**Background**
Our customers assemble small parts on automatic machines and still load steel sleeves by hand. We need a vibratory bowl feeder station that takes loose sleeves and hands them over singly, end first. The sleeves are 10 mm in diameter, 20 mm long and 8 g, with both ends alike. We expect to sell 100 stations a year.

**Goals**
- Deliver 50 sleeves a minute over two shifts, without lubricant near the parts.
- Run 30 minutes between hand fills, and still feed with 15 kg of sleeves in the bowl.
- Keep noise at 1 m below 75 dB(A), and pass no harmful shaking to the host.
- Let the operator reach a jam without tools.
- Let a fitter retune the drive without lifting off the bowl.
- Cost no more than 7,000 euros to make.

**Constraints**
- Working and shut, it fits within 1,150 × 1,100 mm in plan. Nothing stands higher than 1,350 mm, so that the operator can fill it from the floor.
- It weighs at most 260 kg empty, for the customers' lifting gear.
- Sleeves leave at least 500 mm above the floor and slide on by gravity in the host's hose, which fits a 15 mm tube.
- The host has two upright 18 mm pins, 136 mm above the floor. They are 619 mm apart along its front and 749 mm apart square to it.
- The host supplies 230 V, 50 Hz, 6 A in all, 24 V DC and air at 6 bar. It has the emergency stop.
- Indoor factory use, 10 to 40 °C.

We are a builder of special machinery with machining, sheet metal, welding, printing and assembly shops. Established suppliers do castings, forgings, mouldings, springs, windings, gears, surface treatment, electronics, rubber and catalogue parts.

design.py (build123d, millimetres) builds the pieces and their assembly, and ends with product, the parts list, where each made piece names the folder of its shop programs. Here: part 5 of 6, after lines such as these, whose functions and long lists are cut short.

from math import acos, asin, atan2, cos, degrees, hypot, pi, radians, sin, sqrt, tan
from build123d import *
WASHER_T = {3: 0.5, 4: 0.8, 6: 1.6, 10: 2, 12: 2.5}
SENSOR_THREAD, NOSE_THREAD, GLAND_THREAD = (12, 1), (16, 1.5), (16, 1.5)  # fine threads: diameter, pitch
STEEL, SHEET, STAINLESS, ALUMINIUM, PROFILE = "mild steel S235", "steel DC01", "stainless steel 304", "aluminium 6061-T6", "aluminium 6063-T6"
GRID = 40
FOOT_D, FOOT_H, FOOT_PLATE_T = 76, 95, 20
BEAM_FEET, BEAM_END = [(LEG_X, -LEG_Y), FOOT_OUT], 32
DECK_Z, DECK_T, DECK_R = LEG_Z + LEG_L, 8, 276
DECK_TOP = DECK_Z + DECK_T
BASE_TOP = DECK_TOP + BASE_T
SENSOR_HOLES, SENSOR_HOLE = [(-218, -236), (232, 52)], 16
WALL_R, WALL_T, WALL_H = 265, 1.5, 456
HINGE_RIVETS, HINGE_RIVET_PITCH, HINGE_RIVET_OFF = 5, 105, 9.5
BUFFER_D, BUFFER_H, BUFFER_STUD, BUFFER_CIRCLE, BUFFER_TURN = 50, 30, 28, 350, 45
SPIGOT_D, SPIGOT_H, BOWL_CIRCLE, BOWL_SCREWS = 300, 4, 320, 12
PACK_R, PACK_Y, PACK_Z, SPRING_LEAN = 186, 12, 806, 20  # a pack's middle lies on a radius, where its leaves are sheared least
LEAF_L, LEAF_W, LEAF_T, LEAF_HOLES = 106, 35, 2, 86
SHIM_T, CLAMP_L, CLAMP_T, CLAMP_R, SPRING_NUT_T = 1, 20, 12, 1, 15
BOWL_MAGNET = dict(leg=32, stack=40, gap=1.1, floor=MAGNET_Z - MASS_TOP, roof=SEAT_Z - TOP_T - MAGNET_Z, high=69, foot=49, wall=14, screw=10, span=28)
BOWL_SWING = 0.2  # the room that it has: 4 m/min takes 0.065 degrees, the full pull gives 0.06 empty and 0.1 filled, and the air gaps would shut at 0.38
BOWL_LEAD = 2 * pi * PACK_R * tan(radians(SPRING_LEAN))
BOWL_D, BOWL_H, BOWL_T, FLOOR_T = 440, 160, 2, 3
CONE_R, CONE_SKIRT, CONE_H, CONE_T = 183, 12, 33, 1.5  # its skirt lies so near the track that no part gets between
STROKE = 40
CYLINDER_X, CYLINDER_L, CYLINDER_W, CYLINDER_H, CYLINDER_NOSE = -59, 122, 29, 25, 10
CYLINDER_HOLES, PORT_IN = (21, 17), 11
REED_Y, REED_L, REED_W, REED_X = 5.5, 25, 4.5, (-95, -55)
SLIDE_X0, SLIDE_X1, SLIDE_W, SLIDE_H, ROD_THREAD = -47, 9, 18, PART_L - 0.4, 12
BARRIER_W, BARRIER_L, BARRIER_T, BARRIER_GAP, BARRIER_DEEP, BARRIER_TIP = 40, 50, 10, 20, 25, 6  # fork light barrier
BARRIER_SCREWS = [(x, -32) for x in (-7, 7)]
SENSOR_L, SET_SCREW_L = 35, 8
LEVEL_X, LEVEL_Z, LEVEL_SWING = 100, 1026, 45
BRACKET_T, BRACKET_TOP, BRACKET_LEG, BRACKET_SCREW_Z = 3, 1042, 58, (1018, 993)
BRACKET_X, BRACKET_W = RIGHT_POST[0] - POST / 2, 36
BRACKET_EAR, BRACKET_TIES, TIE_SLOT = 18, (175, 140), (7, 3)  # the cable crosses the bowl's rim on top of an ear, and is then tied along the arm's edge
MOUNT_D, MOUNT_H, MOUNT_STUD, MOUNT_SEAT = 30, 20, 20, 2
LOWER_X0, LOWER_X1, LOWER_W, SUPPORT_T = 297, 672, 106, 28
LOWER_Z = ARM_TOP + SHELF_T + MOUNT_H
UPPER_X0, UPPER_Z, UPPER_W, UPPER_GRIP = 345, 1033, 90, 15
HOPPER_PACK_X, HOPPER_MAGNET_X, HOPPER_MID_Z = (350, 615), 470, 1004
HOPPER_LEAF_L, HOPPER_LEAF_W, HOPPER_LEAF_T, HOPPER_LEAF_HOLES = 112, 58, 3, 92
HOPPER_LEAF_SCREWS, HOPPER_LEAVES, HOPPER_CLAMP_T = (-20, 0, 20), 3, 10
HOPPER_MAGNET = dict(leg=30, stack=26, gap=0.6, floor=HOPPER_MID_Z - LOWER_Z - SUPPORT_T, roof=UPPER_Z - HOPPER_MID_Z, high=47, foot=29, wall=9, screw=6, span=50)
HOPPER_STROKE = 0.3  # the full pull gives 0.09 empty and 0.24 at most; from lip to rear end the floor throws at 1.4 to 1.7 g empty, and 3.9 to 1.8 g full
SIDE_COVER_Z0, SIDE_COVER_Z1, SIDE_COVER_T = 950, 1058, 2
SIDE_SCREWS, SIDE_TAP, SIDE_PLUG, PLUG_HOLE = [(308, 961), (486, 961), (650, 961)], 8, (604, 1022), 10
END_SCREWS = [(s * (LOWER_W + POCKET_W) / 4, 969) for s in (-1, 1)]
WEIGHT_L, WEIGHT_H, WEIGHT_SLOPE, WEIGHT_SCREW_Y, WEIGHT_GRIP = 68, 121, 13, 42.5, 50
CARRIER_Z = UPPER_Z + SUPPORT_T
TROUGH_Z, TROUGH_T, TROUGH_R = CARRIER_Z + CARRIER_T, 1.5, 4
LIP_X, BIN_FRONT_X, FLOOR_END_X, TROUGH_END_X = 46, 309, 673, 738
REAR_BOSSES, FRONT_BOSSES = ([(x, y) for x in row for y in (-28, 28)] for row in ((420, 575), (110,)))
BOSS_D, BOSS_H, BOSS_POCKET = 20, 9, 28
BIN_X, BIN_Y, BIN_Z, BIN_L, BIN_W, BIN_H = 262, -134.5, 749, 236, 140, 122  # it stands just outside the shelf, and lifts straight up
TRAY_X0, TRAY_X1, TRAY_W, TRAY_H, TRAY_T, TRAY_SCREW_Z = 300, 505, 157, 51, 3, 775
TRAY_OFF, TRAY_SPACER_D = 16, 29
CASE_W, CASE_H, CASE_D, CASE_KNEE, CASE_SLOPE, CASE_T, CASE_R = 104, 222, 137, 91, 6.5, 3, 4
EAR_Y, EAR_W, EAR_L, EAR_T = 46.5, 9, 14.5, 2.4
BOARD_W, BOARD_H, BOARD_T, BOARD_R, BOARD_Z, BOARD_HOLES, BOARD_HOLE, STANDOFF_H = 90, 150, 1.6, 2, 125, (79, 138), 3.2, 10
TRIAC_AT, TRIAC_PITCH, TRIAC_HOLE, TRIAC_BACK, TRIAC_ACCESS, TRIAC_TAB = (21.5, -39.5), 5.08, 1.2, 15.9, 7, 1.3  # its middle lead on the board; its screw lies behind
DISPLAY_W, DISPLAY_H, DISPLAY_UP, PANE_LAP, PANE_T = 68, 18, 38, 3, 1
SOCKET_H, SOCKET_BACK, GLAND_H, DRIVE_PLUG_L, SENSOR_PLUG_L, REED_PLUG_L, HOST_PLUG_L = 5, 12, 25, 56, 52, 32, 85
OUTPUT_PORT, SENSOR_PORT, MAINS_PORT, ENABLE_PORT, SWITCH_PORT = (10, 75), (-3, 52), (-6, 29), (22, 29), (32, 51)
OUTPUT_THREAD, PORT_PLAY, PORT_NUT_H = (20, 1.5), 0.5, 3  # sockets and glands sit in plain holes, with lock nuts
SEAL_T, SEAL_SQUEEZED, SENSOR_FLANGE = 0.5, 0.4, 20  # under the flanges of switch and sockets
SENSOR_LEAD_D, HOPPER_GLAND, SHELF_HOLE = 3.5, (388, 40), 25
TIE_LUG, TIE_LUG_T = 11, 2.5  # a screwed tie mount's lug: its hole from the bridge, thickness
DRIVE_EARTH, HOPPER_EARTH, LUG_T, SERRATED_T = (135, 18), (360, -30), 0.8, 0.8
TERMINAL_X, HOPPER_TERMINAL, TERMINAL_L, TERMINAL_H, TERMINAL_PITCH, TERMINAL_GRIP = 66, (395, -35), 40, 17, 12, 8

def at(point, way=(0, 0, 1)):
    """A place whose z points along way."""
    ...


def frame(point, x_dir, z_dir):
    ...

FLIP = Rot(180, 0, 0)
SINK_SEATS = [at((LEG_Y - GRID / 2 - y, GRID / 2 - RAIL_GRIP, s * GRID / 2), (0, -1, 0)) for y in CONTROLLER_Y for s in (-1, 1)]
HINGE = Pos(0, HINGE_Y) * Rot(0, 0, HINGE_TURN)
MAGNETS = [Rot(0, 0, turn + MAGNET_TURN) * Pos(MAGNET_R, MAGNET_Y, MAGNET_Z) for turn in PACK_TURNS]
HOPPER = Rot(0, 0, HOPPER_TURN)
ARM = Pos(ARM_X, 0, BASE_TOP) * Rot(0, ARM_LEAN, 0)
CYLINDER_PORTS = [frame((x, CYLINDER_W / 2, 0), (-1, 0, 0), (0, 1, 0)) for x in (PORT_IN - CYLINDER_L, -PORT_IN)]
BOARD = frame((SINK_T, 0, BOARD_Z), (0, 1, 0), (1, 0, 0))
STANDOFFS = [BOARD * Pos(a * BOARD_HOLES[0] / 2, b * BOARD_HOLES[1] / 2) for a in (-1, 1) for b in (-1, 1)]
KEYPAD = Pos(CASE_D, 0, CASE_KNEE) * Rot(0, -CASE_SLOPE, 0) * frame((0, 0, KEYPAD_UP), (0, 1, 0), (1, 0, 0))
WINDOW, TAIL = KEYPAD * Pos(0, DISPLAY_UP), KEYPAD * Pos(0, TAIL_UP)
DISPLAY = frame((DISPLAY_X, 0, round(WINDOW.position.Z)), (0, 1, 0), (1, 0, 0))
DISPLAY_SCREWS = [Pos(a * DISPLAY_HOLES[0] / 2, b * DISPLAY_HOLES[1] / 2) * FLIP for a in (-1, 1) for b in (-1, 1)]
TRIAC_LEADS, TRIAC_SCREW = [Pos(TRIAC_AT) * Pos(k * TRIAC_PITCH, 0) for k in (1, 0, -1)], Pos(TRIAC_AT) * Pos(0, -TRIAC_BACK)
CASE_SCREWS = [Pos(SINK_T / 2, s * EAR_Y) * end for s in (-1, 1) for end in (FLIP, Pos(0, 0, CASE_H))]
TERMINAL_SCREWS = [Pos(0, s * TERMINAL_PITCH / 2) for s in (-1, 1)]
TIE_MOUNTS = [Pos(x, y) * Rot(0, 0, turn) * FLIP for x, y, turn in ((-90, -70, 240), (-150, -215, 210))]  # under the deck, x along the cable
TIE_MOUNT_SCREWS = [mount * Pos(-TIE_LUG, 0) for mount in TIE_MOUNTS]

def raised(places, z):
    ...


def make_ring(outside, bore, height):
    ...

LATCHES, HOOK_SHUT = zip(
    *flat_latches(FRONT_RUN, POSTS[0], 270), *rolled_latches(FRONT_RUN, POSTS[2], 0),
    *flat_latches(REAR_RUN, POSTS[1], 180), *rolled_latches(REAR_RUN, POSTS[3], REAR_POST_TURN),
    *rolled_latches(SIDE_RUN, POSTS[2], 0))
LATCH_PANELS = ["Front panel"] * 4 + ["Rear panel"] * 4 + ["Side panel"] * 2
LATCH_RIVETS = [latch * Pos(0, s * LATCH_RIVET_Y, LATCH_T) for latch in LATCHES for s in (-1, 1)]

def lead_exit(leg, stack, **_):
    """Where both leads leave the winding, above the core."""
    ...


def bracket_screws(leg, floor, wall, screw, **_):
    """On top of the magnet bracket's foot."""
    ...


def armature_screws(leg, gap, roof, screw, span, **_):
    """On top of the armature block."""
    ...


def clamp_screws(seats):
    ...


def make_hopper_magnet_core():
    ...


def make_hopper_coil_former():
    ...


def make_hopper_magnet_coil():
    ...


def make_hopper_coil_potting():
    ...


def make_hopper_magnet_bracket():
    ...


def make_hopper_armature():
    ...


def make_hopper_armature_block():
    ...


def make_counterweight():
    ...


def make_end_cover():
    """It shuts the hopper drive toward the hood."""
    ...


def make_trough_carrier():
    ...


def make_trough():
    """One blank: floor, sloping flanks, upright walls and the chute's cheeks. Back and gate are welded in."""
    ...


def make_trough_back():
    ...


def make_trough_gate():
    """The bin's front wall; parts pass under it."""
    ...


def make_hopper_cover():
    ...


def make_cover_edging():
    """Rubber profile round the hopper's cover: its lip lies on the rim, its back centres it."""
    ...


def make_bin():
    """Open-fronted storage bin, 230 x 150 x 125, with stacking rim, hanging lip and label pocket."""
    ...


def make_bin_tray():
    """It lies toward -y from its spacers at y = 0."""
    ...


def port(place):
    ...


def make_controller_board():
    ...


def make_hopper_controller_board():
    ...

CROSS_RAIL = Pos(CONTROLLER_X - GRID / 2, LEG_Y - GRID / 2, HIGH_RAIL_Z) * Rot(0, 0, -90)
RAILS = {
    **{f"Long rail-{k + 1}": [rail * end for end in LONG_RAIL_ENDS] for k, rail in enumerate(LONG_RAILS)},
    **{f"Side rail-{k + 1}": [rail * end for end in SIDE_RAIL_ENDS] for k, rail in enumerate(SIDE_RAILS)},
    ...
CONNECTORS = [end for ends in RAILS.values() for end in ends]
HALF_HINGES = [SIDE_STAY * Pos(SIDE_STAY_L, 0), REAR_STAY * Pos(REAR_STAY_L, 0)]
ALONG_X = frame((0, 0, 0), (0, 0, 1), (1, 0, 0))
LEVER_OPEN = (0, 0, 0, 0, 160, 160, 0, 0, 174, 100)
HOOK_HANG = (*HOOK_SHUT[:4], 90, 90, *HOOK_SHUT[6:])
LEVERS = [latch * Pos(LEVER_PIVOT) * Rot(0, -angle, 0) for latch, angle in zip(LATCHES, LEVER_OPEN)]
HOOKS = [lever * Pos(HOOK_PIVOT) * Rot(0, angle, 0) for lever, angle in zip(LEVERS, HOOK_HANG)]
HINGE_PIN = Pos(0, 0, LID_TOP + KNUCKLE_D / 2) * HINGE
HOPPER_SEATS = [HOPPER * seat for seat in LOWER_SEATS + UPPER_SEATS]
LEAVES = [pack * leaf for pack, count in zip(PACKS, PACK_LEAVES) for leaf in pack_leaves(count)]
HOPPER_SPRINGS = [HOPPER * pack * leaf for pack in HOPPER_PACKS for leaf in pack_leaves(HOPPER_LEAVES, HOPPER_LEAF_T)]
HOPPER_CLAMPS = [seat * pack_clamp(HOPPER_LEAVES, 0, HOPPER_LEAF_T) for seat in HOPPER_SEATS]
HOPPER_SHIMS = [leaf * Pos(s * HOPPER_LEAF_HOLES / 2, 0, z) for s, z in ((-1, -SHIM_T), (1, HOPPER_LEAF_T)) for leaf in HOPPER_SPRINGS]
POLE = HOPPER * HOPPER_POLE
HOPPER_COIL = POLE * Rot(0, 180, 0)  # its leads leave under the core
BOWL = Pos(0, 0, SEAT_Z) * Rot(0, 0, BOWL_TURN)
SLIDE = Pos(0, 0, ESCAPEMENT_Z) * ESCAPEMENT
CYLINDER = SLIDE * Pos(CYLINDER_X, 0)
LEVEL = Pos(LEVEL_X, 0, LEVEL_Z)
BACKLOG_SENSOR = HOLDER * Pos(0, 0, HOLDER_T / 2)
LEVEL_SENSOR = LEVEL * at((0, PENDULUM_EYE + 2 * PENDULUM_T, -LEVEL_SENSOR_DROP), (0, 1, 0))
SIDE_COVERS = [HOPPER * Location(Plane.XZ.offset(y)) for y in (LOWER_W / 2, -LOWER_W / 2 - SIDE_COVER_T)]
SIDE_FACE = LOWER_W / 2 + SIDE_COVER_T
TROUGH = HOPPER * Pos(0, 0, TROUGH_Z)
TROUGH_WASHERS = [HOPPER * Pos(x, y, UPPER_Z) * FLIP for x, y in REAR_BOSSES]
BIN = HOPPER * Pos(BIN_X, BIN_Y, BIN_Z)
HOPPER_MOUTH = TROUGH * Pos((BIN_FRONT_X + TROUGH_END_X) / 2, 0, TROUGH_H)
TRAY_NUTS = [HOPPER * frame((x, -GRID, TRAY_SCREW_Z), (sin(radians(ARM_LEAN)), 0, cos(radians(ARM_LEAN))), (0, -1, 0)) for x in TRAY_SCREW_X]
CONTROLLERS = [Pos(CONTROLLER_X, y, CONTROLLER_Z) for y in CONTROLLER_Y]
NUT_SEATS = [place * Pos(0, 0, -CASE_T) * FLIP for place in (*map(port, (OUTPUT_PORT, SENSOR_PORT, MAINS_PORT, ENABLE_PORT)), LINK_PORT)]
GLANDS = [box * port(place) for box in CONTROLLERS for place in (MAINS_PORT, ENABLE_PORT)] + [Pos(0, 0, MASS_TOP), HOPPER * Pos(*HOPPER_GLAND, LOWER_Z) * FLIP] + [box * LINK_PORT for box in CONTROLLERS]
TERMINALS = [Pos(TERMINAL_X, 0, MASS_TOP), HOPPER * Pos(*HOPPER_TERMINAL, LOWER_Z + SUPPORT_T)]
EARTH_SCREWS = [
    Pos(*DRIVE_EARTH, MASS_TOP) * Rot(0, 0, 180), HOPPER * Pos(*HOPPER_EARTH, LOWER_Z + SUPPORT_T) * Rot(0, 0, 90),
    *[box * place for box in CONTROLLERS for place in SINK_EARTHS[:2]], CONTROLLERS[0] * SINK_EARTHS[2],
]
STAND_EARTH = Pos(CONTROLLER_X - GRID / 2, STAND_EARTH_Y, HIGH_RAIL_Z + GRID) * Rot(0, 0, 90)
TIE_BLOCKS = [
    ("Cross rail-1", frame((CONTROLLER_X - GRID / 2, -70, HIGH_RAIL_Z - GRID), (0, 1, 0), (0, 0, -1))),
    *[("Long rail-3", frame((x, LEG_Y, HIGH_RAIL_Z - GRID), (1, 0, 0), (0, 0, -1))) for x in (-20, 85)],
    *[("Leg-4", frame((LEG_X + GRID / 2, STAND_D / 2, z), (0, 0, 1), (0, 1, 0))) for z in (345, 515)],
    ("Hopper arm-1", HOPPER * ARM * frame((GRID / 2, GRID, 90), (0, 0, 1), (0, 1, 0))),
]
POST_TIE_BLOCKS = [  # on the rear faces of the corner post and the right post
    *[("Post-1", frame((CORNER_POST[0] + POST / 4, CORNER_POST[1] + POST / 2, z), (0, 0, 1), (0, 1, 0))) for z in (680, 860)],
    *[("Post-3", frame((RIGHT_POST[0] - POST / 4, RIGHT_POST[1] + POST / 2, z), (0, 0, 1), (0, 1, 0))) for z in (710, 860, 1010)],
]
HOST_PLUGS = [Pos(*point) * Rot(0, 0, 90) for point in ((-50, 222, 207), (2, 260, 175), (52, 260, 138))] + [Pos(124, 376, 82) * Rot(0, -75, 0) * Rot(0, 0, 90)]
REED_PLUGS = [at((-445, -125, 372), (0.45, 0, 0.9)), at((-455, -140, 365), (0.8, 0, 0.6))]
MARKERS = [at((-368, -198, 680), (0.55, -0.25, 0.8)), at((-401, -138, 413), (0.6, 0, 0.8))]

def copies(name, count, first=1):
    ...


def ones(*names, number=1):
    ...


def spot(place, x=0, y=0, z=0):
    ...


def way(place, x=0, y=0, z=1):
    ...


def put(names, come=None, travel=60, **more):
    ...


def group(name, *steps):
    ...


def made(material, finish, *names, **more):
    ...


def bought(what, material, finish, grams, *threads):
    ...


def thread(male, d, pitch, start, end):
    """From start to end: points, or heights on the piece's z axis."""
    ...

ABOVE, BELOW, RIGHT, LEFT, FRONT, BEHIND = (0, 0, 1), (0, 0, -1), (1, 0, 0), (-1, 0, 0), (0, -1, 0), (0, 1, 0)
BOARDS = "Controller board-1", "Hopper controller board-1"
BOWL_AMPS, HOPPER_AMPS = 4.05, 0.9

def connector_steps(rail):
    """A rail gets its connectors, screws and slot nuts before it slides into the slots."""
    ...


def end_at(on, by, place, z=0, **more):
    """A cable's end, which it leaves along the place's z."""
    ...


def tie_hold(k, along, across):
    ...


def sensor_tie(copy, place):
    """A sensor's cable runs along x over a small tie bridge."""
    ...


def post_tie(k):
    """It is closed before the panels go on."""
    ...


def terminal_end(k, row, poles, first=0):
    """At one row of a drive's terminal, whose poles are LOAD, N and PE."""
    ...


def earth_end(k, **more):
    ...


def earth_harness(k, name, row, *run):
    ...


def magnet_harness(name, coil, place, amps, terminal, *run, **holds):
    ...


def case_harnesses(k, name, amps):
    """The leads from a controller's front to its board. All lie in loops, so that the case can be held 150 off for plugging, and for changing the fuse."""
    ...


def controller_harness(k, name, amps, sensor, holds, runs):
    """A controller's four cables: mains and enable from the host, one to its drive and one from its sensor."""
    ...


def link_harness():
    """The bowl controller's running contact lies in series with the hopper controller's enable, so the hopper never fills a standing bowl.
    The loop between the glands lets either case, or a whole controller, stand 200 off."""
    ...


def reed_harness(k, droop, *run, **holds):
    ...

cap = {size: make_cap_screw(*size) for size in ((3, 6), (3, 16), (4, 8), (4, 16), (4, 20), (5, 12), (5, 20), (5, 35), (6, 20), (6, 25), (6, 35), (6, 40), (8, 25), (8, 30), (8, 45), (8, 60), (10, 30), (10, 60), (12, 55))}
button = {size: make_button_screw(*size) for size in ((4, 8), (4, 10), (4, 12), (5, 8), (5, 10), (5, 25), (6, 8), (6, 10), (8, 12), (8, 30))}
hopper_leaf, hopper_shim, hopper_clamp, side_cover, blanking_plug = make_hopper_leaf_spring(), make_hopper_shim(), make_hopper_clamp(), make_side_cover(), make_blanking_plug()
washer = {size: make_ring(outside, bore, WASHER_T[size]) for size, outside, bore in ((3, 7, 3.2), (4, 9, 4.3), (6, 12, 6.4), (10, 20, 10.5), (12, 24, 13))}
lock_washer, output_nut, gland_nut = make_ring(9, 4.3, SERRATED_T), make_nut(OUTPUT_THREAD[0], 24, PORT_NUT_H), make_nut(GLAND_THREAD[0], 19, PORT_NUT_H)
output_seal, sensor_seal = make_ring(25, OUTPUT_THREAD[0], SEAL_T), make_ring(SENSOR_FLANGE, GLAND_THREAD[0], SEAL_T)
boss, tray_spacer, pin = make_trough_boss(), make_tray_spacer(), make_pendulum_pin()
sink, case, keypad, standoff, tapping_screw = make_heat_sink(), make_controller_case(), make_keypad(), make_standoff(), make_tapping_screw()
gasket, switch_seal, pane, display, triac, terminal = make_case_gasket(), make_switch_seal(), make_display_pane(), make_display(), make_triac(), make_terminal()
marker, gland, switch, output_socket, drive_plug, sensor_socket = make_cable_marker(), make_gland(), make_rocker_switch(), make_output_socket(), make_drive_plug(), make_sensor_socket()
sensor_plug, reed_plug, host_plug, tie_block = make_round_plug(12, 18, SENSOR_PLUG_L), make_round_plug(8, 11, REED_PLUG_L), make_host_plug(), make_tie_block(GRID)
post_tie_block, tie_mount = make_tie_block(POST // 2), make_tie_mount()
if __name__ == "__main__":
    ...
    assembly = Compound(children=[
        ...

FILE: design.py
        *[place * hopper_leaf for place in HOPPER_SPRINGS],  # Hopper leaf spring
        *[place * hopper_shim for place in HOPPER_SHIMS],  # Hopper shim
        *[place * hopper_clamp for place in HOPPER_CLAMPS],  # Hopper clamp
        *[place * Pos(0, 0, HOPPER_CLAMP_T) * cap[6, 35] for place in clamp_screws(HOPPER_CLAMPS)],  # Hopper clamp screw
        POLE * make_hopper_magnet_bracket(),  # Hopper magnet bracket-1
        POLE * make_hopper_magnet_core(),  # Hopper magnet core-1
        POLE * make_hopper_coil_former(),  # Hopper coil former-1
        HOPPER_COIL * make_hopper_magnet_coil(),  # Hopper magnet coil-1
        HOPPER_COIL * make_hopper_coil_potting(),  # Hopper coil potting-1
        *[POLE * place * washer[6] for place in bracket_screws(**HOPPER_MAGNET)],  # Hopper magnet washer
        *[POLE * place * cap[6, 20] for place in raised(bracket_screws(**HOPPER_MAGNET), WASHER_T[6])],  # Hopper magnet screw
        POLE * make_hopper_armature(),  # Hopper armature-1
        POLE * make_hopper_armature_block(),  # Hopper armature block-1
        *[POLE * place * cap[6, 25] for place in raised(armature_screws(**HOPPER_MAGNET), UPPER_GRIP)],  # Hopper armature screw
        HOPPER * Pos(LOWER_X1, 0, LOWER_Z) * make_counterweight(),  # Counterweight-1
        *[HOPPER * Pos(LOWER_X1 + WEIGHT_GRIP, s * WEIGHT_SCREW_Y, LOWER_Z + SUPPORT_T / 2) * ALONG_X * cap[8, 60] for s in (-1, 1)],  # Counterweight screw
        *[place * side_cover for place in SIDE_COVERS],  # Side cover
        *[HOPPER * at((x, s * SIDE_FACE, z), (0, s, 0)) * button[6, 8] for s in (-1, 1) for x, z in SIDE_SCREWS[:2]],  # Side cover screw
        *[HOPPER * at((x, s * SIDE_FACE, z), (0, s, 0)) * button[6, 8] for s in (-1, 1) for x, z in SIDE_SCREWS[2:]],  # Rear cover screw
        *[HOPPER * at((SIDE_PLUG[0], s * SIDE_FACE, SIDE_PLUG[1]), (0, s, 0)) * blanking_plug for s in (-1, 1)],  # Blanking plug
        HOPPER * Location(Plane.YZ.offset(LOWER_X0 - SIDE_COVER_T)) * make_end_cover(),  # End cover-1
        *[HOPPER * at((LOWER_X0 - SIDE_COVER_T, y, z), LEFT) * button[5, 8] for y, z in END_SCREWS],  # End cover screw
        HOPPER * Pos(0, 0, CARRIER_Z) * make_trough_carrier(),  # Trough carrier-1
        TROUGH * make_trough(),  # Trough-1
        TROUGH * frame((TROUGH_END_X, 0, 0), FRONT, LEFT) * make_trough_back(),  # Trough back-1
        TROUGH * Location(Plane.YZ.offset(BIN_FRONT_X)) * make_trough_gate(),  # Trough gate-1
        *[TROUGH * Pos(x, y, -BOSS_H) * boss for x, y in REAR_BOSSES + FRONT_BOSSES],  # Trough boss
        *[place * washer[6] for place in TROUGH_WASHERS],  # Trough washer
        *[place * Pos(0, 0, WASHER_T[6]) * cap[6, 40] for place in TROUGH_WASHERS],  # Long trough screw
        *[HOPPER * Pos(x, y, CARRIER_Z) * FLIP * button[6, 10] for x, y in FRONT_BOSSES],  # Short trough screw
        HOPPER_MOUTH * make_hopper_cover(),  # Hopper cover-1
        HOPPER_MOUTH * make_cover_edging(),  # Cover edging-1
        *[place * tray_spacer for place in TRAY_NUTS],  # Tray spacer
        HOPPER * Pos(0, -GRID - TRAY_OFF, BIN_Z - TRAY_T) * make_bin_tray(),  # Bin tray-1
        *[place * Pos(0, 0, TRAY_OFF + TRAY_T) * button[8, 30] for place in TRAY_NUTS],  # Tray screw
        BIN * make_bin(),  # Bin-1

        *[box * sink for box in CONTROLLERS],  # Heat sink
        *[CROSS_RAIL * seat * cap[5, 35] for seat in SINK_SEATS],  # Controller screw
        *[box * BOARD * Pos(TRIAC_AT) * triac for box in CONTROLLERS],  # Triac
        *[box * BOARD * TRIAC_SCREW * Pos(0, 0, TRIAC_TAB) * cap[3, 6] for box in CONTROLLERS],  # Triac screw
        *[box * BOARD * Pos(0, CASE_H / 2 - BOARD_Z) * gasket for box in CONTROLLERS],  # Case gasket
        *[box * place * standoff for box in CONTROLLERS for place in STANDOFFS],  # Standoff
        CONTROLLERS[0] * BOARD * Pos(0, 0, STANDOFF_H) * make_controller_board(),  # Controller board-1
        CONTROLLERS[1] * BOARD * Pos(0, 0, STANDOFF_H) * make_hopper_controller_board(),  # Hopper controller board-1
        *[box * place * Pos(0, 0, STANDOFF_H + BOARD_T) * cap[3, 6] for box in CONTROLLERS for place in STANDOFFS],  # Board screw
        *[box * case for box in CONTROLLERS],  # Controller case
        *[box * place * Pos(0, 0, EAR_T) * button[4, 10] for box in CONTROLLERS for place in CASE_SCREWS],  # Case screw
        *[box * DISPLAY * display for box in CONTROLLERS],  # Display
        *[box * DISPLAY * place * tapping_screw for box in CONTROLLERS for place in raised(DISPLAY_SCREWS, -BOARD_T)],  # Display screw
        *[box * WINDOW * Pos(0, 0, -PANE_T) * pane for box in CONTROLLERS],  # Display pane
        *[box * KEYPAD * keypad for box in CONTROLLERS],  # Keypad
        *[box * port(SWITCH_PORT) * switch_seal for box in CONTROLLERS],  # Switch seal
        *[box * port(SWITCH_PORT) * Pos(0, 0, SEAL_SQUEEZED) * switch for box in CONTROLLERS],  # Mains switch
        *[box * port(OUTPUT_PORT) * output_seal for box in CONTROLLERS],  # Output socket seal
        *[box * port(OUTPUT_PORT) * output_socket for box in CONTROLLERS],  # Output socket
        *[box * port(OUTPUT_PORT) * Pos(0, 0, SOCKET_H) * drive_plug for box in CONTROLLERS],  # Drive plug
        *[box * port(SENSOR_PORT) * sensor_seal for box in CONTROLLERS],  # Sensor socket seal
        *[box * port(SENSOR_PORT) * sensor_socket for box in CONTROLLERS],  # Sensor socket
        *[box * port(SENSOR_PORT) * Pos(0, 0, SOCKET_H) * sensor_plug for box in CONTROLLERS],  # Sensor plug
        *[box * NUT_SEATS[0] * output_nut for box in CONTROLLERS],  # Output lock nut
        *[box * seat * gland_nut for box in CONTROLLERS for seat in NUT_SEATS[1:]],  # Gland lock nut

        *[place * gland for place in GLANDS],  # Cable gland
        *[place * tie_block for _, place in TIE_BLOCKS],  # Tie block
        *[place * post_tie_block for _, place in POST_TIE_BLOCKS],  # Post tie block
        *[place * tie_mount for place in raised(TIE_MOUNTS, DECK_Z)],  # Tie mount
        *[place * button[4, 8] for place in raised(TIE_MOUNT_SCREWS, DECK_Z - TIE_LUG_T)],  # Tie mount screw
        *[place * terminal for place in TERMINALS],  # Drive terminal
        *[place * screw * cap[3, 16] for place in TERMINALS for screw in raised(TERMINAL_SCREWS, TERMINAL_GRIP)],  # Terminal screw
        STAND_EARTH * make_ring(15, 8.4, SERRATED_T),  # Stand earth washer-1
        STAND_EARTH * Pos(0, 0, LUG_T + SERRATED_T) * button[8, 12],  # Stand earth screw-1
        *[place * Pos(0, 0, LUG_T) * lock_washer for place in EARTH_SCREWS],  # Earth lock washer
        *[place * Pos(0, 0, LUG_T + SERRATED_T) * cap[4, 8] for place in EARTH_SCREWS],  # Earth screw
        *[place * host_plug for place in HOST_PLUGS],  # Host plug
        *[place * reed_plug for place in REED_PLUGS],  # Reed plug
        *[place * marker for place in MARKERS],  # Cable marker
    ])

    LATCH, YELLOW_ZINC = "adjustable toggle latch 75 x 27, yellow zinc", "#cfc08a zinc steel"
    PIANO_HINGE = "piano hinge 30 x 0.8 x 460, stainless"
    AIR_CYLINDER = "flat pneumatic cylinder, double acting, bore 16, stroke 40, 6 bar, magnetic piston"
    DRIVE_CONNECTOR = "heavy-duty connector 6 + PE, 250 V 10 A, with contacts 1, 2 and the leading PE fitted, panel socket and angled locking hood"
    THROTTLE = "one-way throttle valve M5, push-in 4"
    LEAF_COUNT, HOPPER_LEAF_COUNT, RAIL_NUTS = len(LEAVES), len(HOPPER_SPRINGS), len(CONNECTORS)
    HOPPER_THROW, TROUGH_FLOOR = way(HOPPER_SEATS[0]), spot(TROUGH, HOPPER_MAGNET_X, 0, TROUGH_T)
    OUTWARD, INWARD, NEAR_SIDE, FAR_SIDE = way(HOPPER, 1, 0, 0), way(HOPPER, -1, 0, 0), way(HOPPER, 0, -1, 0), way(HOPPER, 0, 1, 0)
    PANEL_WAY, REAR_PANEL_WAY = [0.7071, -0.7071, 0], [-0.6, 0.8, 0]
    HANGING = dict(zip(copies("Host plug", 4) + copies("Reed plug", 2), HOST_PLUGS + [place * Pos(0, 0, REED_PLUG_L) for place in REED_PLUGS]))
    LID_OPEN, LEVER_SWING = 119, 180

    product = {
        "name": "Vibratory bowl feeder station",
        "yearly": 100,
        "pieces": {
            **made(PROFILE, "anodised aluminium", "Leg", "Long rail", "Side rail", "Stub rail", "Cross rail", "Side stay", "Rear stay", "Post", "Hopper arm"),
            **made(PROFILE, "black anodised aluminium", "Heat sink"),
            **made(ALUMINIUM, "#d6d5ce paint", "Deck"),
            **made(ALUMINIUM, "#8d8f90 paint", "Hopper shelf"),
            **made(ALUMINIUM, "aluminium", "Drive plate", "Drive spacer", "Mounting ring", "Centre post", "Lid spacer", "Tray spacer", "Escapement pillar", "Escapement housing", "Escapement cover", "Tube holder", "Upper support", "Trough carrier"),
            **made("aluminium A356", "aluminium", "Top casting"),
            **made("cast iron", "#46553a paint", "Counter mass"),
            **made(STEEL, "#9b9b97 paint", "Base plate", "Lower support"),
            **made(STEEL, "blackened steel", "Foot plate", threads=[thread(False, 12, 1.75, 0, FOOT_PLATE_T)]),
            **made(STEEL, "blackened steel", "Foot beam", threads=[thread(False, 12, 1.75, [x, y, 0], [x, y, FOOT_PLATE_T]) for x, y in BEAM_FEET]),
            **made(STEEL, "blackened steel", "Escapement shoe", "Spring clamp", "Hopper clamp"),
            **made(STEEL, "blackened steel", "Spring nut", threads=[thread(False, 12, 1.75, 0, SPRING_NUT_T)]),
            **made(STEEL, "dark grey paint", "Magnet bracket", "Armature block", "Hopper magnet bracket", "Hopper armature block"),
            **made(STEEL, "#96855a zinc steel", "Counterweight"),
            **made(SHEET, "#d0cfc6 paint", "Front panel", "Rear panel", "Side panel"),
            **made(SHEET, "#c4c4bd paint", "Side cover", "End cover"),
            **made(SHEET, "#46553a paint", "Jacket", "Jacket strap"),
            **made(SHEET, "#5d5b60 paint", "Bin tray"),
            **made("spring steel", "blackened steel", "Leaf spring", "Hopper leaf spring", "Spring shim", "Hopper shim"),
            **made("electrical steel M400-50A", "dark grey paint", "Magnet core", "Armature", "Hopper magnet core", "Hopper armature"),
            **made("copper winding", "copper", "Magnet coil", "Hopper magnet coil"),
            **made("cast epoxy", "black plastic", "Coil potting", "Hopper coil potting"),
            **made(STAINLESS, "stainless steel", "Bowl floor", "Bowl wall", "Track ramp", "Bowl track", "Selector rail", "Bowl outlet", "Wiper", "Bowl centre", "Magazine tube", "Drop tube", "Level bracket", "Level pendulum"),
            **made(STAINLESS, "#c9c5ba stainless steel", "Trough", "Trough back", "Trough gate", "Trough boss"),
            **made("PC", "clear", "Rear lid", "Front lid", "Collar frame", "Collar side", "Collar front", "Hopper cover", "Display pane"),
            **made("PA12", "black plastic", "Coil former", "Hopper coil former"),
            **made("PC-ABS V0", "#2b2c33 plastic", "Controller case"),
            **made("foam", "black foam", "Case gasket"),  # closed-cell EPDM foam
            **made("acetal (POM)", "white plastic", "Escapement slide", "Level fork"),
            **made("foam", "#bdbdb6 foam", "Front liner", "Rear liner", "Side liner"),
            **made("FR4", "green plastic", "Controller board", "Hopper controller board"),
            # Shaken screws have thread lock, which also seals the heat sinks' holes. The springs' screws are slackened for tuning, and hold by their preload on hard shims:
            # M12 at 100 N m (40 kN, whose friction holds 73 N m about the bolt; the full pull asks 45, and stresses the leaves to 115 MPa),
            # M6 at 10 N m (three give 27 kN, where 10 keep the seat shut); all are tightened again after an hour's run
            **{name: {"bought": size} for size, names in {
                "ISO4762 M3x6": ["Board screw"],
                "ISO4762 M3x6 thread lock": ["Triac screw"],
                "ISO4762 M3x16 thread lock": ["Terminal screw"],
                "ISO4762 M4x16": ["Escapement screw"],
                "ISO4762 M4x20 thread lock": ["Backlog screw"],
                "ISO4762 M5x12 thread lock": ["Pillar screw", "Tube holder screw"],
                "ISO4762 M5x20": ["Post screw"],
                "ISO4762 M5x35 thread lock": ["Controller screw"],
                "ISO4762 M6x20 thread lock": ["Bowl screw", "Shoe screw", "Hopper magnet screw"],
                "ISO4762 M6x25 thread lock": ["Hopper armature screw"],
                "ISO4762 M6x35 8.8": ["Hopper clamp screw"],
                "ISO4762 M6x40 thread lock": ["Long trough screw"],
                "ISO4762 M8x25 thread lock": ["Mount screw"],
                "ISO4762 M8x30": ["Connector screw", "Foot plate screw", "Arm screw"],
                "ISO4762 M8x45": ["Leg screw"],
                "ISO4762 M8x60 thread lock": ["Counterweight screw"],
                "ISO4762 M10x30 thread lock": ["Magnet screw", "Armature screw"],
                "ISO4762 M10x60": ["Drive plate screw"],
                "ISO4762 M12x55 thread lock": ["Centre screw"],
                "ISO4017 M10x30 thread lock": ["Buffer screw"],
                "ISO4017 M12x70 8.8": ["Spring bolt"],
                "ISO4017 M12x90 8.8": ["Upper spring bolt"],
                "ISO10642 M8x30": ["Stay screw"],
                "ISO7380 M4x8 thread lock": ["Tie mount screw"],
                "ISO7380 M4x10": ["Case screw"],
                "ISO7380 M4x12": ["Level fork screw"],
                "ISO7380 M5x8 thread lock": ["Level bracket screw", "End cover screw"],
                "ISO7380 M6x8 thread lock": ["Side cover screw"],
                "ISO7380 M6x10 thread lock": ["Short trough screw"],
                "ISO7380 M8x30": ["Tray screw"],
                "ISO4026 M5x8 thread lock": ["Tube set screw", "Nose set screw"],
                "ISO4035 M6": ["Rod nut"],
                "ISO4035 M12x1": ["Sensor lock nut"],
                "TAPPING 2.2x6.5": ["Display screw"],
                "ISO4035 M12": ["Foot lock nut"],
                "ISO7089 M3": ["Hinge washer"],
                "ISO7089 M6": ["Hopper magnet washer", "Trough washer"],
                "ISO7089 M10": ["Magnet washer", "Buffer washer"],
                "ISO7089 M12": ["Pack washer"],
                "DIN6799 3.2": ["Pin clip"],
                "SWITCH rocker": ["Mains switch"],
            }.items() for name in names},
            **{name: {"bought": size, "finish": "zinc steel"} for name, size in (
                ("Escapement washer", "ISO7089 M4"), ("Cylinder cap screw", "ISO4762 M4x8"), ("Earth screw", "ISO4762 M4x8"), ("Stand earth screw", "ISO7380 M8x12"), ("Jacket screw", "ISO7380 M5x10 thread lock"),
                ("Rear cover screw", "ISO7380 M6x8 thread lock"), ("Lid screw", "ISO7380 M5x25"), ("Latch rivet", "RIVET 3x3"), ("Hinge rivet", "RIVET 3x5.3"))},
            "Pendulum pin": bought("headed pin 4 x 40 with groove", STAINLESS, "stainless steel", 4),
            "Cable gland": {"bought": "GLAND M16", "finish": "#cfcdc4 plastic"},
            "Gland lock nut": bought("gland lock nut M16 x 1.5", "brass C360", "nickel", 3, thread(False, *GLAND_THREAD, 0, PORT_NUT_H)),
            "Output lock nut": bought("gland lock nut M20 x 1.5", "brass C360", "nickel", 5, thread(False, *OUTPUT_THREAD, 0, PORT_NUT_H)),
            "Connector": bought("universal profile connector, slot 8", "zinc", "zinc", 10),
            "Slot nut": bought("slot nut I8 M8", STEEL, "zinc steel", 11, thread(False, 8, 1.25, -2.7, -11.5)),
            "Post slot nut": bought("slot nut I5 M5", STEEL, "zinc steel", 2, thread(False, 5, 0.8, -1.1, -5.6)),
            "Rail cap": bought("profile end cap 80 x 40", "PA6-GF30", "#33353c plastic", 10),
            "Corner post cap": bought("profile end cap 40 x 40", "PA6-GF30", "black plastic", 5),
            "Lid post cap": bought("profile end cap 40 x 40 with hole", "PA6-GF30", "black plastic", 5),
            "Half hinge": bought("profile pivot joint 40 x 40, fork half", "zinc", "aluminium", 150),
            "Levelling foot": bought("levelling foot 76, stud M12", "zinc", "#6f6d69 zinc", 300, thread(True, 12, 1.75, 35, FOOT_H)),
            "Drive cable bush": bought("snap-in cable bush for a 30 hole", "PA6", "black plastic", 5),
            "Cable bush": bought("snap-in cable bush for a 16 hole", "PA6", "black plastic", 2),
            "Front trim": bought("edge trim 10 x 5.5, 650 long", "rubber EPDM", "black rubber", 35),
            "Rear trim": bought("edge trim 10 x 5.5, 565 long", "rubber EPDM", "black rubber", 30),
            "Side trim": bought("edge trim 10 x 5.5, 285 long", "rubber EPDM", "black rubber", 15),
            "Slot edging": bought("panel channel for slot 5 and 1.5 sheet, 448 long", "rubber EPDM", "black rubber", 12),
            "Cover edging": bought("lipped edge profile for a 3 pane, 1300 long", "rubber EPDM", "black rubber", 80),
            "Latch base": bought(LATCH, SHEET, YELLOW_ZINC, 22),
            "Latch lever": bought(LATCH, SHEET, YELLOW_ZINC, 30),
            "Latch hook": bought(LATCH, STEEL, YELLOW_ZINC, 14),
            "Piano hinge rear": bought(PIANO_HINGE, STAINLESS, "stainless steel", 68),
            "Piano hinge front": bought(PIANO_HINGE, STAINLESS, "stainless steel", 55),
            "Rubber buffer": bought("rubber buffer 50 x 30, stud M10 x 28 and insert M10", "rubber NR", "black rubber", 140, thread(True, 10, 1.5, BUFFER_H, BUFFER_H + BUFFER_STUD), thread(False, 10, 1.5, 0, 10)),
            "Hopper mount": bought("rubber buffer 30 x 20, stud M8 x 20 and insert M8", "rubber NR", "#b3955a rubber", 42, thread(True, 8, 1.25, MOUNT_H, MOUNT_H + MOUNT_STUD), thread(False, 8, 1.25, 0, 8)),
            "Cylinder body": bought(
                AIR_CYLINDER, ALUMINIUM, "anodised aluminium", 190, thread(True, 16, 1.5, [0, 0, 0], [CYLINDER_NOSE, 0, 0]),
                thread(False, 4, 0.7, *([x - CYLINDER_L, -CYLINDER_HOLES[0] / 2, CYLINDER_HOLES[1] / 2] for x in (0, 10))),
                *[thread(False, 5, 0.8, spot(place), spot(place, z=-6)) for place in CYLINDER_PORTS]),
            "Cylinder rod": bought(AIR_CYLINDER, STAINLESS, "stainless steel", 40, thread(True, 6, 1, 0, ROD_THREAD)),
            "Throttle valve": bought(THROTTLE, "brass C360", "nickel", 18, thread(True, 5, 0.8, 0, -4)),
            "Release ring": bought(THROTTLE, "acetal (POM)", "#1590dc plastic", 0.5),
            "Throttle knob": bought(THROTTLE, "acetal (POM)", "#1b2c6b plastic", 0.4),
            "Cable marker": bought("clip-on cable marker sleeve, 23 long", "PVC", "#cfcbbd plastic", 0.6),
            "Reed switch": bought("cylinder reed switch 24 V, 3-wire, with clamp screw and lead", "PA6", "black plastic", 4),
            "Backlog sensor": bought("through-beam fork light barrier, fork width 20, 10 to 30 V DC, PNP, IP67, with lead", "zinc", "black paint", 70),
            "Level sensor": bought("4 mm inductive sensor M12 x 1, 10 to 30 V DC, PNP, IP67, with lead", "brass C360", "nickel", 20, thread(True, *SENSOR_THREAD, 0.7, SENSOR_L - 5)),
            "Blanking plug": bought("blanking plug for a 10 hole", "LDPE", "black plastic", 1),
            "Bin": bought("open-fronted storage bin 230 x 150 x 125", "PP", "#e6cd0a plastic", 240),
            "Standoff": bought("hexagon standoff M3 x 10, male and female, thread lock", "brass C360", "nickel", 2, thread(True, 3, 0.5, 0, -4), thread(False, 3, 0.5, STANDOFF_H, STANDOFF_H - 8)),
            "Keypad": bought("self-adhesive membrane keypad, 7 keys, with 8-way tail", "PET", "#b4b8bc plastic", 18),
            "Switch seal": bought("panel seal for a rocker switch 19 x 13", "silicone", "black rubber", 0.1),
            "Output socket seal": bought("flat seal 20 x 25 x 0.5", "rubber NBR", "black rubber", 0.1),
            "Sensor socket seal": bought("flat seal 16 x 20 x 0.5", "rubber NBR", "black rubber", 0.1),
            "Display": bought("LCD module 16 x 2 with I2C adapter, 5 V 25 mA", "FR4", "#4d5650 plastic", 35),
            "Triac": bought("triac BTA16-800BW, 800 V 16 A, TO-220 with insulated tab", "copper", "black plastic", 2.3),
            "Stand earth washer": bought("serrated contact washer M8", "spring steel", "zinc steel", 0.8),
            "Output socket": bought(DRIVE_CONNECTOR, "PC", "#8b8d92 plastic", 20, thread(True, 20, 1.5, 0, -12)),
            "Drive plug": bought(DRIVE_CONNECTOR, "PC", "#8b8d92 plastic", 40),
            "Sensor socket": bought("panel socket M12, 4-pole, M16 thread", "brass C360", "nickel", 15, thread(True, 16, 1.5, 0, -12), thread(False, 12, 1, SOCKET_H, SOCKET_H - 10)),
            "Sensor plug": bought("cable plug M12, 4-pole", "PA6", "black plastic", 18, thread(True, 12, 1, 0, -8)),
            "Reed plug": bought("moulded plug M8, 3-pole", "PVC", "black plastic", 6),
            "Host plug": bought("heavy-duty hood, size 6 B, with pin insert 6 + PE, 400 V 16 A, and gland", "aluminium A380", "#7c8087 paint", 190),
            "Earth lock washer": bought("serrated contact washer M4", "spring steel", "zinc steel", 0.3),
            "Tie block": bought("cable tie block for slot 8", "PA6", "black plastic", 3),
            "Post tie block": bought("cable tie block for slot 5", "PA6", "black plastic", 1),
            "Tie mount": bought("screw-on cable tie mount, M4", "PA6", "black plastic", 1),
            "Drive terminal": bought("push-in distribution block, 3 poles of 4 ports, 2.5 mm2, 450 V 24 A", "PA6", "light grey plastic", 24),
        },
        "bodies": {
            "frame": ["Deck-1"],
            "bowl": ones("Top casting", "Bowl floor", "Bowl wall", "Track ramp", "Bowl track", "Selector rail", "Bowl outlet", "Wiper", "Mounting ring", "Centre post", "Bowl centre", "Centre screw")
            + copies("Bowl screw", BOWL_SCREWS) + copies("Armature", 3) + copies("Armature block", 3) + copies("Armature screw", 6)
            + copies("Spring shim", LEAF_COUNT, LEAF_COUNT + 1) + copies("Spring nut", 3) + copies("Pack washer", 3) + copies("Upper spring bolt", 3),
            "trough": ones("Upper support", "Trough carrier", "Trough", "Trough back", "Trough gate", "Hopper armature", "Hopper armature block")
            + copies("Hopper armature screw", 2) + copies("Trough boss", 6) + copies("Trough washer", 4) + copies("Long trough screw", 4) + copies("Short trough screw", 2)
            + copies("Hopper shim", HOPPER_LEAF_COUNT, HOPPER_LEAF_COUNT + 1) + copies("Hopper clamp", 2, 3) + copies("Hopper clamp screw", 6, 7),
            "hopper cover": ones("Hopper cover", "Cover edging"),
            "slide": ones("Escapement slide", "Cylinder rod") + copies("Rod nut", 2),
            "pendulum": ones("Level pendulum"),
            "lid": ones("Front lid", "Piano hinge front") + copies("Hinge rivet", HINGE_RIVETS, HINGE_RIVETS + 1) + copies("Hinge washer", HINGE_RIVETS, HINGE_RIVETS + 1),
            "front panel": ones("Front panel", "Front liner", "Front trim") + copies("Latch base", 4) + copies("Latch rivet", 8),
            "rear panel": ones("Rear panel", "Rear liner", "Rear trim") + copies("Latch base", 4, 5) + copies("Latch rivet", 8, 9),
            "bin": ones("Bin"),
            **{f"lever {k}": [f"Latch lever-{k}"] for k in range(1, len(LATCHES) + 1)},
            **{f"hook {k}": [f"Latch hook-{k}"] for k in range(1, len(LATCHES) + 1)},
            **{plug.lower(): [plug] for plug in HANGING},
        },
        "joins": [
            ["Rail cap-1", "Cross rail-1", "press"], ["Corner post cap-1", "Post-1", "press"], *[[f"Lid post cap-{k}", f"Post-{k + 1}", "press"] for k in (1, 2, 3)],
            *[[bush, "Base plate-1", "snap"] for bush in ["Drive cable bush-1", *copies("Cable bush", 2)]],
            *[[f"{side} {part}-1", f"{side} panel-1", "glue"] for side in ("Front", "Rear", "Side") for part in ("liner", "trim")],
            *[[f"Latch rivet-{k + 1}", other, "stake"] for k in range(len(LATCH_RIVETS)) for other in (f"Latch base-{k // 2 + 1}", f"{LATCH_PANELS[k // 2]}-1")],
            *[["Side panel-1", floor, "rests"] for floor in ones("Deck", "Base plate")],
            ["Collar frame-1", "Rear lid-1", "glue"],
            *[[side, other, "glue"] for side in copies("Collar side", 2) for other in ones("Collar frame", "Collar front")],
            # The stacks are TIG welded along their backs; varnish bonds coil, former and core
            *[[f"{(prefix + a).capitalize()}-{k}", f"{(prefix + b).capitalize()}-{k}", how] for prefix, k in (("", 1), ("", 2), ("", 3), ("hopper ", 1))
              for a, b, how in (("magnet core", "magnet bracket", "weld"), ("armature", "armature block", "weld"), ("coil former", "magnet core", "glue"), ("magnet coil", "coil former", "glue"), ("coil potting", "magnet coil", "overmould"))],
            *[[part, "Bowl wall-1", "weld"] for part in ones("Bowl floor", "Track ramp", "Bowl track", "Selector rail", "Bowl outlet", "Wiper")],  # TIG
            ["Track ramp-1", "Bowl floor-1", "weld"],  # TIG
            *[[part, "Trough-1", "weld"] for part in ones("Trough back", "Trough gate") + copies("Trough boss", 6)],  # TIG
            *[[f"Jacket strap-{k}", f"Jacket-{k}", "weld"] for k in (1, 2, 3)],  # spot welds
            ["Cover edging-1", "Hopper cover-1", "glue"],
            *[[f"Pin clip-{k}", f"Pendulum pin-{k}", "snap"] for k in (1, 2)],
            *[[f"Reed switch-{k}", "Cylinder body-1", "clamp"] for k in (1, 2)],
            *[[f"Blanking plug-{k}", f"Side cover-{k}", "snap"] for k in (1, 2)],
            *[[f"{a}-{k}", f"{b}-{k}", how] for k in (1, 2)
              for a, b, how in (("Keypad", "Controller case", "glue"), ("Keypad", "Display pane", "glue"), ("Display pane", "Controller case", "glue"), ("Case gasket", "Heat sink", "glue"))],
            *[[f"Triac-{k}", board, "solder"] for k, board in enumerate(BOARDS, 1)],
            *[[f"Drive plug-{k}", f"Output socket-{k}", "snap"] for k in (1, 2)],
            *[[f"Tie block-{k + 1}", profile, "snap"] for k, (profile, _) in enumerate(TIE_BLOCKS)],
            *[[f"Post tie block-{k + 1}", post, "snap"] for k, (post, _) in enumerate(POST_TIE_BLOCKS)],
            *[[f"Mains switch-{k}", f"Controller case-{k}", "snap"] for k in (1, 2)],
        ],
        "joints": [
            # Bowl and trough have no thread or ways: they move so on their leaves, and the masses under them swing the other way on rubber
            {"name": "bowl", "type": "screw", "on": "frame", "moves": "bowl", "at": [0, 0, PACK_Z], "axis": [0, 0, 1], "pitch": -round(BOWL_LEAD), "range": [-BOWL_SWING, BOWL_SWING]},
            {"name": "hopper", "type": "slide", "on": "frame", "moves": "trough", "at": spot(POLE), "axis": HOPPER_THROW, "range": [-HOPPER_STROKE, HOPPER_STROKE]},
            {"name": "escapement", "type": "slide", "on": "frame", "moves": "slide", "at": spot(SLIDE), "axis": way(SLIDE, 1, 0, 0), "range": [0, STROKE]},
            {"name": "level", "type": "hinge", "on": "frame", "moves": "pendulum", "at": spot(LEVEL), "axis": list(LEFT), "range": [0, LEVEL_SWING], "holds_by": "load"},
            {"name": "lid", "type": "hinge", "on": "frame", "moves": "lid", "at": spot(HINGE_PIN), "axis": way(HINGE, -1, 0, 0), "range": [0, LID_OPEN], "holds_by": "hand"},
            {"name": "front panel", "type": "slide", "on": "frame", "moves": "front panel", "at": [0, -WALL_R, DECK_TOP], "axis": PANEL_WAY, "range": [0, 300], "comes_out": True,
             "after": {f"latch {k}": 90 for k in range(1, 5)}},
            {"name": "rear panel", "type": "slide", "on": "frame", "moves": "rear panel", "at": [0, WALL_R, DECK_TOP], "axis": REAR_PANEL_WAY, "range": [0, 300], "comes_out": True,
             "after": {f"latch {k}": 90 for k in (7, 8)}},
            {"name": "bin", "type": "slide", "on": "frame", "moves": "bin", "at": spot(BIN, BIN_L / 2), "axis": list(ABOVE), "range": [0, 60], "loose": True},
            {"name": "hopper cover", "type": "slide", "on": "trough", "moves": "hopper cover", "at": spot(HOPPER_MOUTH), "axis": list(ABOVE), "range": [0, 100], "loose": True},
            *[{"name": f"latch {k + 1}", "type": "hinge", "on": LATCH_PANELS[k].lower() if k < 8 else "frame", "moves": f"lever {k + 1}", "at": spot(lever), "axis": way(lever, 0, -1, 0),
               "range": [-LEVER_OPEN[k], LEVER_SWING - LEVER_OPEN[k]], **({"after": {f"hook {k + 1}": HOOK_SHUT[k] - HOOK_HANG[k]}} if HOOK_SHUT[k] != HOOK_HANG[k] else {})} for k, lever in enumerate(LEVERS)],
            *[{"name": f"hook {k + 1}", "type": "hinge", "on": f"lever {k + 1}", "moves": f"hook {k + 1}", "at": spot(hook), "axis": way(hook, 0, 1, 0), "slack": True} for k, hook in enumerate(HOOKS)],
            # The loose plugs swing as far as their cables let them
            *[{"name": plug.lower(), "type": "ball", "on": "frame", "moves": plug.lower(), "at": spot(place), "axis": way(place), "range": [-5, 5], "slack": True} for plug, place in HANGING.items()],
        ],
        "stops": [
            {"joint": "level", "at": 0, "between": ["Level pendulum-1", "Level fork-1"]},
            {"joint": "level", "at": LEVEL_SWING, "between": ["Level pendulum-1", "Pendulum pin-2"]},
            {"joint": "lid", "at": 0, "between": ["Front lid-1", "Front trim-1"]},
            {"joint": "lid", "at": LID_OPEN, "between": ["Front lid-1", "Collar side-1"]},
            *[{"joint": f"latch {k}", "at": -angle, "between": ones("Latch lever", "Latch base", number=k)} for k, angle in enumerate(LEVER_OPEN, 1)],
        ],

        "springs": [
            *[{"copy": f"Leaf spring-{k + 1}", "from": ["frame", spot(place, -LEAF_L / 2, 0, LEAF_T / 2)], "to": ["bowl", spot(place, LEAF_L / 2, 0, LEAF_T / 2)]} for k, place in enumerate(LEAVES)],
            *[{"copy": f"Hopper leaf spring-{k + 1}", "from": ["frame", spot(place, -HOPPER_LEAF_L / 2, 0, HOPPER_LEAF_T / 2)], "to": ["trough", spot(place, HOPPER_LEAF_L / 2, 0, HOPPER_LEAF_T / 2)]} for k, place in enumerate(HOPPER_SPRINGS)],
        ],
        # Rated is the mean pull along the joint, phase-cut to 200 V and less the stray flux: 233 N from each bowl magnet, 293 N from the hopper's. Cylinder: bore 16 at 6 bar
        "drives": [
            {"joint": "bowl", "by": ["Magnet coil-1", "Armature-1"], "rated": 82, "peak": 185, "speed": 63, "brake": False},
            {"joint": "hopper", "by": ["Hopper magnet coil-1", "Hopper armature-1"], "rated": 205, "peak": 465, "speed": 130, "brake": False},
            {"joint": "escapement", "by": ["Cylinder body-1", "Cylinder rod-1"], "rated": 90, "peak": 120, "speed": 200, "brake": False},
        ],
        "tools": [
            {"on": "Bowl centre-1", "at": spot(BOWL, z=FLOOR_T + CONE_H + CONE_T), "payload_kg": 20},
            {"on": "Trough-1", "at": TROUGH_FLOOR, "payload_kg": 15},
            {"on": "Escapement slide-1", "at": spot(SLIDE), "payload_kg": 0.2},
        ],
        # Supplies, all from the host, which has the isolator and the stop button: 230 V 50 Hz for each controller (Host plugs 1 and 3),
        # 24 V DC enable (Host plugs 2 and 4), 24 V DC for the reed switches (Reed plugs), air at 6 bar to the two throttles.
        # Bowl magnets, 200 V 4.05 A: triac of controller 1, Drive plug-1. Backlog sensor, 24 V 30 mA: its input, Sensor plug-1.
        # Hopper magnet, 200 V 0.9 A: triac of controller 2, Drive plug-2. Level sensor, 24 V 30 mA: its input, Sensor plug-2.
        # Controller 1's running contact reaches controller 2's enable by the interlock cable. Each limits its firing angle to 200 V; fuse F1 is T5A for the bowl and T1A for the hopper.
        "harnesses": [
            controller_harness(
                1, "Bowl controller", BOWL_AMPS,
                end_at("Backlog sensor-1", "lead", BACKLOG_SENSOR * at((-BARRIER_W / 2, BARRIER_SCREWS[0][1], BARRIER_T / 2), LEFT)),
                {
                    "front": {"at": [250, -80, 275], "along": list(LEFT)},
                    "rail": tie_hold(1, LEFT, 14),
                    "rear": tie_hold(2, BEHIND, 13),
                    "riser": {"at": [-18, 0, 370], "along": list(ABOVE)},
                    "sleeve end": {"at": [0, 0, DECK_Z - 15], "along": list(ABOVE)},
                    **{name: sensor_tie(f"Tie mount-{k + 1}", Pos(0, 0, DECK_Z) * TIE_MOUNTS[k]) for k, name in enumerate(("deck", "corner"))},
                    "post": post_tie(1),
                    "post top": post_tie(2),
                },
                [
                    ["output", 180, [278, -12, 345], [285, -50, 295], "front"], ["input", 118, [297, -88, 318], "front"],
                    ["mains gland", 145, [295, -95, 305], "front"], ["enable gland", 140, [295, -65, 305], "front"],
                    {"via": ["front", 250, [170, -85, 225], "rail"], "cover": "ties"}, ["rail", 175, [-10, -45, 305], "riser"],
                    {"via": ["riser", 198, "sleeve end"], "cover": "sleeve"}, ["sleeve end", 208, "drive gland", 125, [26, 0, 822], "magnet"],
                    {"via": ["riser", 258, [-30, -5, 500], "deck"], "cover": "sleeve"}, ["deck", 162, [-120, -160, DECK_Z - 9], "corner", 192, [*SENSOR_HOLES[0], DECK_Z], [*SENSOR_HOLES[0], BASE_TOP + 10], "post", 181, "post top", 120, "sensor"],
                    ["rail", 290, [0, -30, 275], [-20, 70, 280], "rear", 125, "host mains"], ["rear", 178, "host enable"],
                ]),
            controller_harness(
                2, "Hopper controller", HOPPER_AMPS,
                end_at("Level sensor-1", "lead", LEVEL_SENSOR, SENSOR_L),
                {
                    "front": {"at": [245, -15, 275], "along": list(LEFT)},
                    "rear": tie_hold(3, BEHIND, 14),
                    "leg": tie_hold(4, ABOVE, 10),
                    "leg top": tie_hold(5, ABOVE, 10),
                    "arm": tie_hold(6, way(HOPPER * ARM), 6.5),
                    **{name: post_tie(k) for k, name in enumerate(("post", "post middle", "post top"), 3)},
                    **{name: {"tie": "Level bracket-1", "at": [x, (BRACKET_W + SENSOR_LEAD_D) / 2, BRACKET_TOP - BRACKET_T / 2], "along": list(LEFT)} for name, x in zip(("bracket", "bracket end"), BRACKET_TIES)},
                },
                [
                    ["output", 250, [266, 118, 340], [270, 80, 285], [280, 15, 272], "front"], ["input", 135, [293, 5, 325], "front"],
                    ["mains gland", 125, [278, 5, 305], "front"], ["enable gland", 145, [280, 35, 305], "front"],
                    {"via": ["front", 320, [165, -5, 225], [95, 70, 255], "rear"], "cover": "ties"}, ["rear", 195, [140, 225, 285], "leg", 192, [228, 200, 450], "leg top"],
                    ["rear", 212, "host mains"], ["rear", 345, [85, 320, 200], "host enable"],
                    ["leg top", 315, [205, 225, 560], [170, 330, 560], [160, 325, 620], "arm", 272, spot(HOPPER, 410, 50, 820), "drive gland", 156, spot(HOPPER, 402, 30, 1005), spot(HOPPER, 418, -10, 1022), "magnet"],
                    ["leg top", 343, [225, 170, 565], [232, 90, 550], [*SENSOR_HOLES[1], DECK_Z], [*SENSOR_HOLES[1], BASE_TOP + 10], "post", 151, "post middle", 151, "post top"],
                    ["post top", 90, [222, 29, BRACKET_TOP + 2], [200, 26, BRACKET_TOP + 2], "bracket", 35, "bracket end", 110, [110, 65, 1030], "sensor"],
                ]),
            *case_harnesses(1, "Bowl controller", BOWL_AMPS), *case_harnesses(2, "Hopper controller", HOPPER_AMPS), link_harness(),
            earth_harness(1, "Drive earth", 3, 64), earth_harness(2, "Hopper earth", 0, 80, spot(HOPPER, 372, 5, 998)),
            {"name": "Stand earth", "after": "Stand earth screw-1",  # the washer lies under the lug, and bites through the anodising
             "ends": {"sink": earth_end(7), "stand": end_at("Stand earth screw-1", "ring M8", STAND_EARTH * Pos(0, 0, SERRATED_T) * Rot(0, 0, 90) * ALONG_X, row=list(ABOVE))},
             "runs": [["sink", 80, "stand"]], "wires": [["PE", "sink.1", "stand.1", "2.5 mm2 green-yellow"]]},
            *[magnet_harness(f"Magnet {k}", f"Magnet coil-{k}", MAGNETS[k - 1] * lead_exit(**BOWL_MAGNET), round(BOWL_AMPS / 3, 2), terminal_end(1, row, 2), *run)
              for k, row, *run in ((1, 2, 122), (2, 1, 188, [-15, 20, 828], [45, 15, 815]), (3, 3, 100))],
            magnet_harness("Hopper magnet", "Hopper magnet coil-1", HOPPER_COIL * lead_exit(**HOPPER_MAGNET), HOPPER_AMPS, terminal_end(2, 2, 2),
                           52, spot(HOPPER, 478, -43, 983), "floor", 90, spot(HOPPER, 420, -48, 1015), floor={"by": "glue", "on": "Lower support-1", "at": spot(HOPPER, 447, -42, LOWER_Z + SUPPORT_T + 2.5), "along": INWARD}),
            reed_harness(1, 1.2, 37, "marker", 315, [-386, -176, 604], [-384, -160, 530], [-397, -138, 476]),
            reed_harness(2, 0.15, 25, "groove", 345, [-358, -195, 650], [-378, -172, 560], [-376, -140, 470], "marker", 41,
                         groove={"tie": "Cylinder body-1", "at": spot(CYLINDER, -92, -REED_Y, -CYLINDER_H / 2 - 2), "along": way(CYLINDER, -1, 0, -0.2)}),
        ],
        "order": [
            *[group(rail.lower(), put(rail), *connector_steps(rail)) for rail in RAILS if rail != "Long rail-3"],
            group("controller rack", put("@cross rail-1"), put(f"Slot nut-{RAIL_NUTS + 3}", FRONT, 190),
                  put("@stub rail-1", FRONT), put("Rail cap-1", FRONT), put("Long rail-3", LEFT, 120), *connector_steps("Long rail-3")),
            put(copies("Leg", 4)),
            *[put(f"@{rail}", BELOW, 120) for rail in ("long rail-1", "side rail-1", "side rail-2", "long rail-2", "side stay-1", "rear stay-1")],
            put("@controller rack", ABOVE, 300),
            put([*copies("Foot plate", 2), "Foot beam-1"], BELOW), put(copies("Foot plate screw", 8), BELOW),
            *[step for k in range(1, 5) for step in (group(f"foot {k}", put(f"Levelling foot-{k}"), put(f"Foot lock nut-{k}", ABOVE)), put(f"@foot {k}", BELOW))],
            *[put(f"{name}-{k + 1}", way(place, 1, 0, 0)) for k, place in enumerate(HALF_HINGES) for name in ("Half hinge", "Stay screw")],
            put("Deck-1", ABOVE), put("Base plate-1", ABOVE), put(copies("Leg screw", 8), ABOVE), put(["Drive cable bush-1", *copies("Cable bush", 2)], ABOVE),
            put(copies("Tie mount", 2), BELOW, 20), put(copies("Tie mount screw", 2), BELOW, 20),
            put(copies("Drive spacer", 4), ABOVE),
